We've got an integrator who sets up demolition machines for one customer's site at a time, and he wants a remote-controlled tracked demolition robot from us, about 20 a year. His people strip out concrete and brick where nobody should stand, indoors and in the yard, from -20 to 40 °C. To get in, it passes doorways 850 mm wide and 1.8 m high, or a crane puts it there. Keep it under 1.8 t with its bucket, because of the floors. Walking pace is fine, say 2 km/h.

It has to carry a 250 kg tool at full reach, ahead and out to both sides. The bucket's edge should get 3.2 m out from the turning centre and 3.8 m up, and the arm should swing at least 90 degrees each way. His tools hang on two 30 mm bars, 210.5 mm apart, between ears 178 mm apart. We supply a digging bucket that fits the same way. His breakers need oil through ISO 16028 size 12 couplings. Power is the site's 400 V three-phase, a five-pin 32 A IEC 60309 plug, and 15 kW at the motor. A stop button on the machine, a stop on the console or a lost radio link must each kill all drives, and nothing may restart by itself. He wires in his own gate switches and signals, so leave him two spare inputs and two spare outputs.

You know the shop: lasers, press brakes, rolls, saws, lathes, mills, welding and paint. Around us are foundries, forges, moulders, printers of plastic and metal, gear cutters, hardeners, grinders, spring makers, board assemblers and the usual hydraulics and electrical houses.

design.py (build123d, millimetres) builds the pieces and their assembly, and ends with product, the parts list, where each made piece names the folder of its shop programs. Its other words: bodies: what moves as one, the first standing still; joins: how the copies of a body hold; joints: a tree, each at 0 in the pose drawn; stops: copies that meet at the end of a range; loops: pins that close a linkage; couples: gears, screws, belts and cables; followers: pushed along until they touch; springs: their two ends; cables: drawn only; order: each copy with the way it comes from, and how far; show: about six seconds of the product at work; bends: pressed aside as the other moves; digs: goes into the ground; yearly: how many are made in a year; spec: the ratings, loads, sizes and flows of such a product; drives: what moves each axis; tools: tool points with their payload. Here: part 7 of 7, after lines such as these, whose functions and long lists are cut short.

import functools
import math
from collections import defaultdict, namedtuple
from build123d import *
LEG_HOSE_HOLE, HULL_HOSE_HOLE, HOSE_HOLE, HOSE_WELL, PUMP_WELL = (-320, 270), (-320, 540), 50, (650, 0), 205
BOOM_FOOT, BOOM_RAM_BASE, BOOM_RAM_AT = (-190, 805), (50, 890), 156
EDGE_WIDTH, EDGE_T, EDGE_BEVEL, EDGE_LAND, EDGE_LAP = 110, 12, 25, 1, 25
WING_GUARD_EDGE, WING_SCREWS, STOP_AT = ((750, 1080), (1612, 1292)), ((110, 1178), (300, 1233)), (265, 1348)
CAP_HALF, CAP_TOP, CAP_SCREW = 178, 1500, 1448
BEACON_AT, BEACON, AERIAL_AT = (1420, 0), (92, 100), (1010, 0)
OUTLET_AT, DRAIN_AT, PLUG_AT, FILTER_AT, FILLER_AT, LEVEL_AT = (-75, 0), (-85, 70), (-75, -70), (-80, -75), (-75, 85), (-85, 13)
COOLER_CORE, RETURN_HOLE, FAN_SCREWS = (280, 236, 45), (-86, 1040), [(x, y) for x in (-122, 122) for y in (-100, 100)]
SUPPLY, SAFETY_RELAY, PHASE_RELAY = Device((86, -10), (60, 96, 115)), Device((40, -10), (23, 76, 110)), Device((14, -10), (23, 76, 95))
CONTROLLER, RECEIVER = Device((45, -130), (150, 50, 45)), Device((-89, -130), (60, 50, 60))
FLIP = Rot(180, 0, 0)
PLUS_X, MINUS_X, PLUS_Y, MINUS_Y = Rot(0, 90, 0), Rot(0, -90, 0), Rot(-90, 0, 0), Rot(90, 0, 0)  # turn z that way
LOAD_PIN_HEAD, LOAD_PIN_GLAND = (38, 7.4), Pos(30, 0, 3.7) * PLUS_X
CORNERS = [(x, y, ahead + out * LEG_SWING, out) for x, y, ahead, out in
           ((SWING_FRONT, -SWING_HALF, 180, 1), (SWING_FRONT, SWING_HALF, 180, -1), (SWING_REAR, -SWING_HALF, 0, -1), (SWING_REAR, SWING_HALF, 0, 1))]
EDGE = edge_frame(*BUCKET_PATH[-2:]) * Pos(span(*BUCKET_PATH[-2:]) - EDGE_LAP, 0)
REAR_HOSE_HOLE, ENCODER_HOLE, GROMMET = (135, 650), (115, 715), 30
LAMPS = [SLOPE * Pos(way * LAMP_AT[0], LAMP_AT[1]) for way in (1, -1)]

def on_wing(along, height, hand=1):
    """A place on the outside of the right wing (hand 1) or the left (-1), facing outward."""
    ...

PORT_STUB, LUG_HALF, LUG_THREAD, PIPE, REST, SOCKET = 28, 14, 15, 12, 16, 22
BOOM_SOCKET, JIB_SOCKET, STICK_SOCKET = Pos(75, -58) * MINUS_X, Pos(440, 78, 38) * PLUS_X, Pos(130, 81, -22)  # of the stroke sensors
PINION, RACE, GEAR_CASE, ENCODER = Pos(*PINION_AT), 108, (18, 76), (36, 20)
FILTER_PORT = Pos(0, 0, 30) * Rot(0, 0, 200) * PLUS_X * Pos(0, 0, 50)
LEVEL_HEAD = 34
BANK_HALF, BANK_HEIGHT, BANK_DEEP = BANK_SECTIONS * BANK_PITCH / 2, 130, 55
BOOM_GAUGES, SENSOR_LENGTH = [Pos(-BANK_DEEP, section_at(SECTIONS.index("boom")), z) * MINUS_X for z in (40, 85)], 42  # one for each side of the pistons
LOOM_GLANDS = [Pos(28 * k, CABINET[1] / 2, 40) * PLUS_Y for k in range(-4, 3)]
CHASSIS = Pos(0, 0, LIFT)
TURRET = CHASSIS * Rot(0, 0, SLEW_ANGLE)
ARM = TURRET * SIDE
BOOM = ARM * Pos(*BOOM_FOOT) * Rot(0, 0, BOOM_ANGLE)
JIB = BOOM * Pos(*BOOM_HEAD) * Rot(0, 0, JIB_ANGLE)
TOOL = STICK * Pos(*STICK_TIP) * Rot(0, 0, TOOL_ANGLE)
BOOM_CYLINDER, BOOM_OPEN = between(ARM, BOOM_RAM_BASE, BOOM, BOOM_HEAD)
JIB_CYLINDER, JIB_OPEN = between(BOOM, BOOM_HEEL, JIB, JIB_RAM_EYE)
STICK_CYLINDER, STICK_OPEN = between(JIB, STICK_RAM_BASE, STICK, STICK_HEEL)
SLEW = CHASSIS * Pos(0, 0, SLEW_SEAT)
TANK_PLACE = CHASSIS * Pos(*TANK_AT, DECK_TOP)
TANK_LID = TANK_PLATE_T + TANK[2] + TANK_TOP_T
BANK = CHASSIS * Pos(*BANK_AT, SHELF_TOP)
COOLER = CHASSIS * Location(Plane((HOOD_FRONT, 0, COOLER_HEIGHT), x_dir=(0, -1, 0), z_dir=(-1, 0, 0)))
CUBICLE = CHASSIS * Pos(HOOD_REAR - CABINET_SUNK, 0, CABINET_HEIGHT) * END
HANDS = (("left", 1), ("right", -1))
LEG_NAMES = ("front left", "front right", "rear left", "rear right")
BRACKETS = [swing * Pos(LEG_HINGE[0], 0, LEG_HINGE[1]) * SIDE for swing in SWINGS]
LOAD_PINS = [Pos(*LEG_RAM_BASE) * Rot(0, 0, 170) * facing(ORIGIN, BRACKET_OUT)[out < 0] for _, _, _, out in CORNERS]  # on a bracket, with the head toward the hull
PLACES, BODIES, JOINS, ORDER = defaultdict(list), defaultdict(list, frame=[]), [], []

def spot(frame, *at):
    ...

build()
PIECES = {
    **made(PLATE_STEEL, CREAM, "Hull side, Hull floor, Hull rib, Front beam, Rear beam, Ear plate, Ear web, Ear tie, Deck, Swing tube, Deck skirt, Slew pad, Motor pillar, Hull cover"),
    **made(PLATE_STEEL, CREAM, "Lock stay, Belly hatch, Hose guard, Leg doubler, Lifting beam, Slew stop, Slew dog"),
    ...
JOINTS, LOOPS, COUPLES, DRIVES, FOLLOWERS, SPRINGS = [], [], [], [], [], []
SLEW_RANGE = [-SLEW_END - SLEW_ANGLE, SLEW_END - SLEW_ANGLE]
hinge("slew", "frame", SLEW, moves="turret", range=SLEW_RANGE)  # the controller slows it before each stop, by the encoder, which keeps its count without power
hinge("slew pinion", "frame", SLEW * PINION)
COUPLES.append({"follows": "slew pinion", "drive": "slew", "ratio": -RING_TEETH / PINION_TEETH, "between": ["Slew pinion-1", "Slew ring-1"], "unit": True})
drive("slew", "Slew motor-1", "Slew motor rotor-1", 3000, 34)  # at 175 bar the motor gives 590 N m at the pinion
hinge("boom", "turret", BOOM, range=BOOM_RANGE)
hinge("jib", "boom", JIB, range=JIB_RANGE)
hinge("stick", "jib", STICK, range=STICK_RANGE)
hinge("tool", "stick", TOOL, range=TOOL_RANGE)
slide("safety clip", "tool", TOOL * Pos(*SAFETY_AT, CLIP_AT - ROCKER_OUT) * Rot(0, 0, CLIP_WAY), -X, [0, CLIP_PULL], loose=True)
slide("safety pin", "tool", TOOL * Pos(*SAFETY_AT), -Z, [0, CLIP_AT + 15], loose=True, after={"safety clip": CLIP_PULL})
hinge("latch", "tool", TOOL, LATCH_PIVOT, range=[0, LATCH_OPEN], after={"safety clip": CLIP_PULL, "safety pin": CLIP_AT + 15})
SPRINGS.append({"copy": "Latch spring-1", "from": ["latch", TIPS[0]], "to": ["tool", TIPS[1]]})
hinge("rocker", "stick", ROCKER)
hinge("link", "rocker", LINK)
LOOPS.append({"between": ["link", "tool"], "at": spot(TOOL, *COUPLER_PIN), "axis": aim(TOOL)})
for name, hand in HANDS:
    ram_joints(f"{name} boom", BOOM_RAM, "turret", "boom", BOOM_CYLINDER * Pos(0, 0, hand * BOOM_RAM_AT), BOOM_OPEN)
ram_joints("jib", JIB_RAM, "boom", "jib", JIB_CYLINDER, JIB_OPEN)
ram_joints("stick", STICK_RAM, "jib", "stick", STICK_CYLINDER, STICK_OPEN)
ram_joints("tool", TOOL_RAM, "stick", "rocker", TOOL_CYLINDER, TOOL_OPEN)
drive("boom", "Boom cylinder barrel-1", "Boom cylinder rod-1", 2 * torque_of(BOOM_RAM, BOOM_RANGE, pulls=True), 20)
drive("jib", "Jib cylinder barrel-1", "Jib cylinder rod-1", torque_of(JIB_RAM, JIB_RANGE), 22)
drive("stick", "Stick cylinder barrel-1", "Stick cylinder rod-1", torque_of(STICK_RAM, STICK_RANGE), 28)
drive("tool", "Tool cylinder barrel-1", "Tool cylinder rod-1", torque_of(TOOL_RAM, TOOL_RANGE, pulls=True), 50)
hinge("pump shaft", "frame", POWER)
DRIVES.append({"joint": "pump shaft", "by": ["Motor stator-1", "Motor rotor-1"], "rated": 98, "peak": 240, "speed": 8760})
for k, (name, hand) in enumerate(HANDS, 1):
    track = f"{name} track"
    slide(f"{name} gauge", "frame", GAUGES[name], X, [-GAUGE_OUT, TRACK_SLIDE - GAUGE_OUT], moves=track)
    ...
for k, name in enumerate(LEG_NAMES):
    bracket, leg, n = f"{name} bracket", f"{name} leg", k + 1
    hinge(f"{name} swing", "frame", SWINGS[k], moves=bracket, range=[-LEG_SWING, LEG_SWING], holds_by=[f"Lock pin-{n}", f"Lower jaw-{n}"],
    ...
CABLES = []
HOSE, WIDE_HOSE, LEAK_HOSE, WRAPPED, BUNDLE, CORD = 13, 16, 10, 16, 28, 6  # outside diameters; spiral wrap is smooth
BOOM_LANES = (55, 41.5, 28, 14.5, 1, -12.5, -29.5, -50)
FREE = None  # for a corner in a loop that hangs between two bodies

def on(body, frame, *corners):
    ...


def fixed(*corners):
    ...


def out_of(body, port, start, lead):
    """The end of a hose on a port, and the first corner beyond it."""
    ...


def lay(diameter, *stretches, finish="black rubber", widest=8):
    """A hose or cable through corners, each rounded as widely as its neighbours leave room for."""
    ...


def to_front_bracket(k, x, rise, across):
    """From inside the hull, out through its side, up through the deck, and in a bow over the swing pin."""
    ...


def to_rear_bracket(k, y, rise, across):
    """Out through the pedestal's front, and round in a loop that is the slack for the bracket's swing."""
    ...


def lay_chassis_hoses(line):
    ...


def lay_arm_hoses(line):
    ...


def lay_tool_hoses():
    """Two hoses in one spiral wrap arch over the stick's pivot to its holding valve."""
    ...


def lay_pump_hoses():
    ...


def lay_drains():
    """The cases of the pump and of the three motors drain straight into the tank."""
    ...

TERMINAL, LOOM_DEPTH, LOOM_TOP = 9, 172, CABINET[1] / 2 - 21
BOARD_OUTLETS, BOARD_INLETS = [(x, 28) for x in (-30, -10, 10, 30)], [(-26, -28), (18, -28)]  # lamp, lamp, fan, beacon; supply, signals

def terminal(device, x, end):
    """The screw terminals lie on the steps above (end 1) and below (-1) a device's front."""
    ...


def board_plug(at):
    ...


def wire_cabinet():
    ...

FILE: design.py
def lay_cables():
    def cord(start, gland, lane, *way, diameter=CORD):
        """Out through a gland in the cabinet's top, and into the cap."""
        x, depth, top = LOOM_GLANDS[gland].position.X + lane, LOOM_GLANDS[gland].position.Z, LOOM_TOP - 4 * (diameter > CORD)
        lay(diameter, on("frame", CUBICLE, start, (*start[:2], LOOM_DEPTH), (x, top, LOOM_DEPTH), (x, top, depth), (x, 248 + 5 * gland, depth)), *way, widest=3.1)

    cord(terminal(CONTROLLER, -35, 1), 2, 0, fixed((860, -75, 1443), (790, -75, 1391), (680, -75, 1391), (665, -215, 1391), (600, -241, 1200)),
         out_of("frame", BANK * Pos(0, -BANK_HALF - 20), BANK_HEIGHT - 4, 90)[::-1], diameter=10)
    for k, (name, hand) in enumerate(HANDS):
        y = -hand * 100
        cord(board_plug(BOARD_OUTLETS[k]), 0, 3.5 * hand, fixed((860, y, 1450), (790, y, 1391), (675, y, 1391), (660, 2 * y, 1391)), out_of("frame", CHASSIS * LAMPS[k] * FLIP, 0, 60)[::-1])
        stop = CHASSIS * on_wing(*STOP_AT, -hand) * Pos(0, 0, -25)
        end = (CHASSIS.inverse() * stop).position
        cord(terminal(SAFETY_RELAY, 3 * hand, -1), 1, 3.5 * hand, fixed((860, 1.15 * y, 1457), (790, 1.15 * y, 1391), (686, 1.15 * y, 1391), (680, 2.3 * y, 1391), (800, 2.4 * y, end.Z)),
             fixed((end.X - 19, end.Y - hand * 4, end.Z)))
    cord(board_plug(BOARD_OUTLETS[2]), 3, -3.5, fixed((860, 0, 1464), (790, 0, 1391), (622, 0, 1391), (585, 0, 1340)), out_of("frame", COOLER * Pos(0, 0, COOLER_CORE[2]), 42, 28)[::-1])
    cord(board_plug(BOARD_OUTLETS[3]), 3, 3.5, out_of("frame", CHASSIS * Pos(*BEACON_AT, CAP_TOP) * FLIP, 0, 42)[::-1])
    cord(terminal(RECEIVER, -15, -1), 4, 0, out_of("frame", CHASSIS * Pos(*AERIAL_AT, CAP_TOP) * FLIP, 18, 19)[::-1], diameter=5)
    cord(terminal(CONTROLLER, -20, -1), 5, -3.5, fixed((1260, -120, 1468), (1260, -130, 1100)), out_of("frame", TANK_PLACE * Pos(*FILTER_AT, TANK_LID), 60, 40)[::-1], diameter=5)
    cord(terminal(CONTROLLER, -5, -1), 5, 3.5, out_of("frame", TANK_PLACE * Pos(*LEVEL_AT, TANK_LID), LEVEL_HEAD, 465)[::-1], diameter=5)
    y, z = ENCODER_HOLE
    cord(terminal(CONTROLLER, 10, -1), 6, -3.5, fixed((860, 60, 1470), (790, 60, 1391), (666, 60, 1391), (666, 215, 1391), (666, 215, 1010), (676, y, 930), (676, y, z), (470, y, z)),
         out_of("frame", SLEW * PINION * Pos(0, 0, GEAR_CASE[1] + ENCODER[1] / 2) * PLUS_X, ENCODER[0] / 2, 120)[::-1])
    cord(terminal(CONTROLLER, 25, -1), 6, 3.5, fixed((860, 70, 1470), (790, 70, 1391), (674, 70, 1391), (674, 225, 1391), (660, 225, 1020), (676, 100, 920)), SPLIT)
    for gauge in BOOM_GAUGES:
        lay(5, out_of("frame", BANK * gauge, SENSOR_LENGTH, 24), on("frame", BANK, (-BANK_DEEP - 20, -BANK_HALF - 20, BANK_HEIGHT + 60)),
            out_of("frame", BANK * Pos(-12, -BANK_HALF - 20), BANK_HEIGHT - 4, 60)[::-1], widest=4)


SPLIT = fixed((676, 100, 830))  # where one cord from the cabinet branches to the legs and the arm


def lay_load_cords():
    """They follow the legs' hoses, and end on the brackets, so that raising a leg doesn't move them."""
    for k, name in enumerate(LEG_NAMES):
        hand, head = math.copysign(1, CORNERS[k][1]), math.copysign(1, CORNERS[k][3])
        if k < 2:
            way = fixed((676, 70 * hand, 700), (676, 70 * hand, 560), (-245, 70 * hand, 560), (-275, 60 * hand, 540)) + to_front_bracket(k, HULL_HOSE_HOLE[0] - 9, 0, 18 * head)
        else:
            way = fixed((676, 123 * hand, 760), (676, 123 * hand, REAR_HOSE_HOLE[1])) + to_rear_bracket(k, REAR_HOSE_HOLE[0] - 12, 0, 18 * head)
        lay(5, SPLIT, way, on(f"{name} bracket", BRACKETS[k], (-160, 150, 18 * head), (-104, 150, 18 * head), (-100, 204, 18 * head)),
            out_of(f"{name} bracket", BRACKETS[k] * LOAD_PINS[k] * LOAD_PIN_GLAND, 0, 48)[::-1], widest=3.4)


def lay_stroke_cords():
    """The CAN cord of the stroke sensors goes up the slew ring's bore, and on with the arm's hoses and their slack."""
    z, tee = (BOOM_LANES[0] + BOOM_LANES[1]) / 2, on("turret", TURRET, (-35, 0, 700))
    lay(5, SPLIT, fixed((676, 40, 700), (676, 40, 350), (-35, 0, 350)), tee)
    for name, hand in HANDS:
        lay(5, tee, on("turret", TURRET, (-35, 0, 770), (30, -hand * 60, 800), (100, -hand * (BOOM_RAM_AT - 40), 790), (140, -hand * BOOM_RAM_AT, 830)),
            out_of(f"{name} boom barrel", BOOM_CYLINDER * Pos(0, 0, hand * BOOM_RAM_AT) * BOOM_SOCKET, SOCKET, 30)[::-1], widest=5)
    tee, way = on("jib", JIB, (200, -95, z)), tee + on("turret", TURRET, (-35, 0, 820)) + on(FREE, ARM, (65, 1125, z)) + on("boom", BOOM, (345, -121, z), (760, -73, z))
    lay(5, way, on(FREE, BOOM, (902, -87, z)), on(FREE, JIB, (-10, -102, z)), on("jib", JIB, (150, -95, z)), tee, widest=20)
    lay(5, tee, on("jib", JIB, (240, -95, z), (300, -80, 80), (305, 30, 88), (308, 66, 104), (345, 150, 100)),
        on("jib rod", JIB_CYLINDER * Pos(JIB_OPEN, 0), (-168, 158, 83), (-168, 158, 38), (-82, 158, 38), (-82, 78, 38)),
        out_of("jib barrel", JIB_CYLINDER * JIB_SOCKET, SOCKET, 20)[::-1])
    lay(5, tee, on("jib", JIB, (560, -97, z), (640, -85, 84), (695, -20, 86), (700, 120, 86)), out_of("stick barrel", STICK_CYLINDER * STICK_SOCKET, SOCKET, 90)[::-1])


for line in (0, 1):
    lay_chassis_hoses(line)
    lay_arm_hoses(line)
lay_tool_hoses()
lay_pump_hoses()
lay_drains()
wire_cabinet()
lay_cables()
lay_load_cords()
lay_stroke_cords()

product = {
    "name": "Remote-controlled tracked demolition robot",
    "yearly": 20,

    "pieces": PIECES,
    "bodies": dict(BODIES),
    "joins": JOINS,
    "joints": JOINTS,
    "loops": LOOPS,
    "couples": COUPLES,
    "followers": FOLLOWERS,
    "springs": SPRINGS,
    "stops": [{"joint": "latch", "at": 0, "between": ["Latch-1", "Coupler nose-1"]},
              *({"joint": "slew", "at": end, "between": [f"Slew dog-{k}", "Slew stop-1"]} for k, end in enumerate(SLEW_RANGE, 1))],
    "bends": [["R clip-1", "Safety pin-1"]],
    "drives": DRIVES,
    # Load chart, at 0.75 of the tipping load. Legs at 45 degrees: 250 kg at full reach within 45 degrees of ahead; further round, 250 kg out to 2,800 and 170 at full reach.
    # Legs square: 250 kg at full reach to the side; ahead, 250 kg out to 2,600 and 150 at full reach. On the tracks: 130 kg at full reach, within 20 degrees of ahead.
    # The controller keeps to it, on legs and on tracks. From the stroke sensors of boom, jib and stick, the slew encoder and the tilt sensor it knows where the tool pin is,
    # and which moves reach further in that pose; the pressures on both sides of the boom's pistons give the load's moment. At the chart's limit it stops those moves,
    # and the slew toward the weaker side; the moves that draw the load in stay free.
    # A load pin in each leg cylinder's base reads what its foot carries, whatever pressure is locked in. When two neighbouring feet together carry less than 1.5 kN, the same moves stop.
    # While the feet carry nothing, the chart for the tracks holds.
    "tools": [{"on": "Cutting edge-1", "at": spot(TOOL * EDGE, EDGE_WIDTH - 2, -1), "payload_kg": 250}],
    "digs": ["Cutting edge-1", "Bucket shell-1", "Bucket side-1", "Bucket side-2", "Side cutter-1", "Side cutter-2"],
    "spec": {
        "grams": 1400000,
        "volts": 400, "watts": 15000, "use": "vehicle, outdoor", "celsius": [-20, 40],
        "flows": [{"of": "oil", "bar": 0.3, "in": spot(TANK_PLACE * Pos(*FILTER_AT, TANK_LID) * FILTER_PORT, 0, 0, -4), "out": spot(TANK_PLACE, *OUTLET_AT, -32), "bore": 19}],
    },
    # 400 V, three phases, 32 A: inlet -> motor breaker, which is the lockable main switch -> one of two interlocked contactors -> soft starter -> pump motor (15 kW, 29 A).
    # The coils' 24 V goes from the safety relay through the phase relay, which closes the contact for the sense of rotation that it finds, and through the interlock's break contact
    # of the other contactor; the interlock also bars them mechanically. So one contactor closes, the pump turns the right way, and on a lost phase neither closes.
    # The soft starter holds the start to 90 A, with the pump at zero stroke, and reads the motor's thermistors.
    # Cables: 5 x 6 mm2 from the inlet, 4 x 6 + 2 x 1 mm2 to the motor. The earth core goes to the cabinet and the motor, and a lead from the cabinet to the earth bolt in the rear wall.
    # The site's socket has the 30 mA residual current breaker. The trailing cable hangs by its stocking in the eye bolt under the inlet.
    # 24 V, 20 A: breaker -> power supply -> safety relay, radio receiver, controller with its sensors and output module, and driver board.
    # Both stop buttons and the receiver's two stop contacts lie in series in the safety relay's two channels; the console's stop, or a lost radio link, opens the receiver's.
    # The integrator's gate switches lie in the same series, on the terminal strip between receiver and relay: two poles for each channel, which a link joins until a switch takes its place.
    # The strip's other four poles pass on the rest of the receiver's cores.
    # The relay feeds the contactors' coils and the controller's valve drivers, so a stop cuts every drive. It closes only on a pulse of the receiver's start contact:
    # nothing starts when the plug goes in, the mains return or a button is released. The controller then runs the soft starter, and stops it on hot or low oil.
    # Controller, 28 drivers -> loom -> 28 valve coils (1 A each, six at most at a time). Output module, 5 of its 8 outputs: the driver board's four inputs and the soft starter's run signal.
    # Inputs, 9 of 12: the bank's and the boom's two pressure sensors by the loom; oil temperature and level, a cord each; four load pins (20 mA each) by a cord that branches to legs and arm.
    # CAN: receiver (the aerial goes to it), output module, tilt sensor, slew encoder by its own cord, and four stroke sensors (80 mA each) by the branching cord.
    # Driver board (9 A, switched by the output module) -> two work lamps (1.5 A each), cooler fan (3.4 A) and beacon (0.5 A), a two-core cord each.
    # Oil: tank -> DN38 -> pump -> valve bank -> a pair of hoses to each cylinder and motor; valve bank -> DN20 -> cooler, or its bypass when cold -> filter -> tank.
    # The breaker has DN12 lines, and its return goes straight to the cooler. Filter, filler and clean-out cover come with their flange seals.
    # The pump gives 55 l/min up to 140 bar, and 39 l/min at 200 bar. Port relief valves hold the slew to 175 bar and the track gauge to 100.
    # The oil that drives a motor lifts its spring brake. Closed spools hold the cylinders; so do the holding valves of jib and tool, and the check valves of legs and track gauge.
    "cables": CABLES,
    "order": ORDER,
    "show": [
        {"move": {"boom": 8, "jib": -18, "stick": -25, "tool": -40}, "seconds": 1.2},
        {"move": {"boom": 14, "jib": -12, "stick": -5, "tool": -20}, "seconds": 0.8},
        {"move": {"boom": 0, "jib": -4, "stick": 12, "tool": 70}, "seconds": 1.2},
        {"move": {"slew": 55, "boom": -25, "jib": -12, "stick": 5}, "seconds": 1.4},
        {"move": {"stick": -35, "tool": -45}, "seconds": 1},
        {"move": {"slew": 0, "boom": 0, "jib": 0, "stick": 0, "tool": 0, "left sprocket": 360, "right sprocket": 360}, "seconds": 1.4},
    ],
}
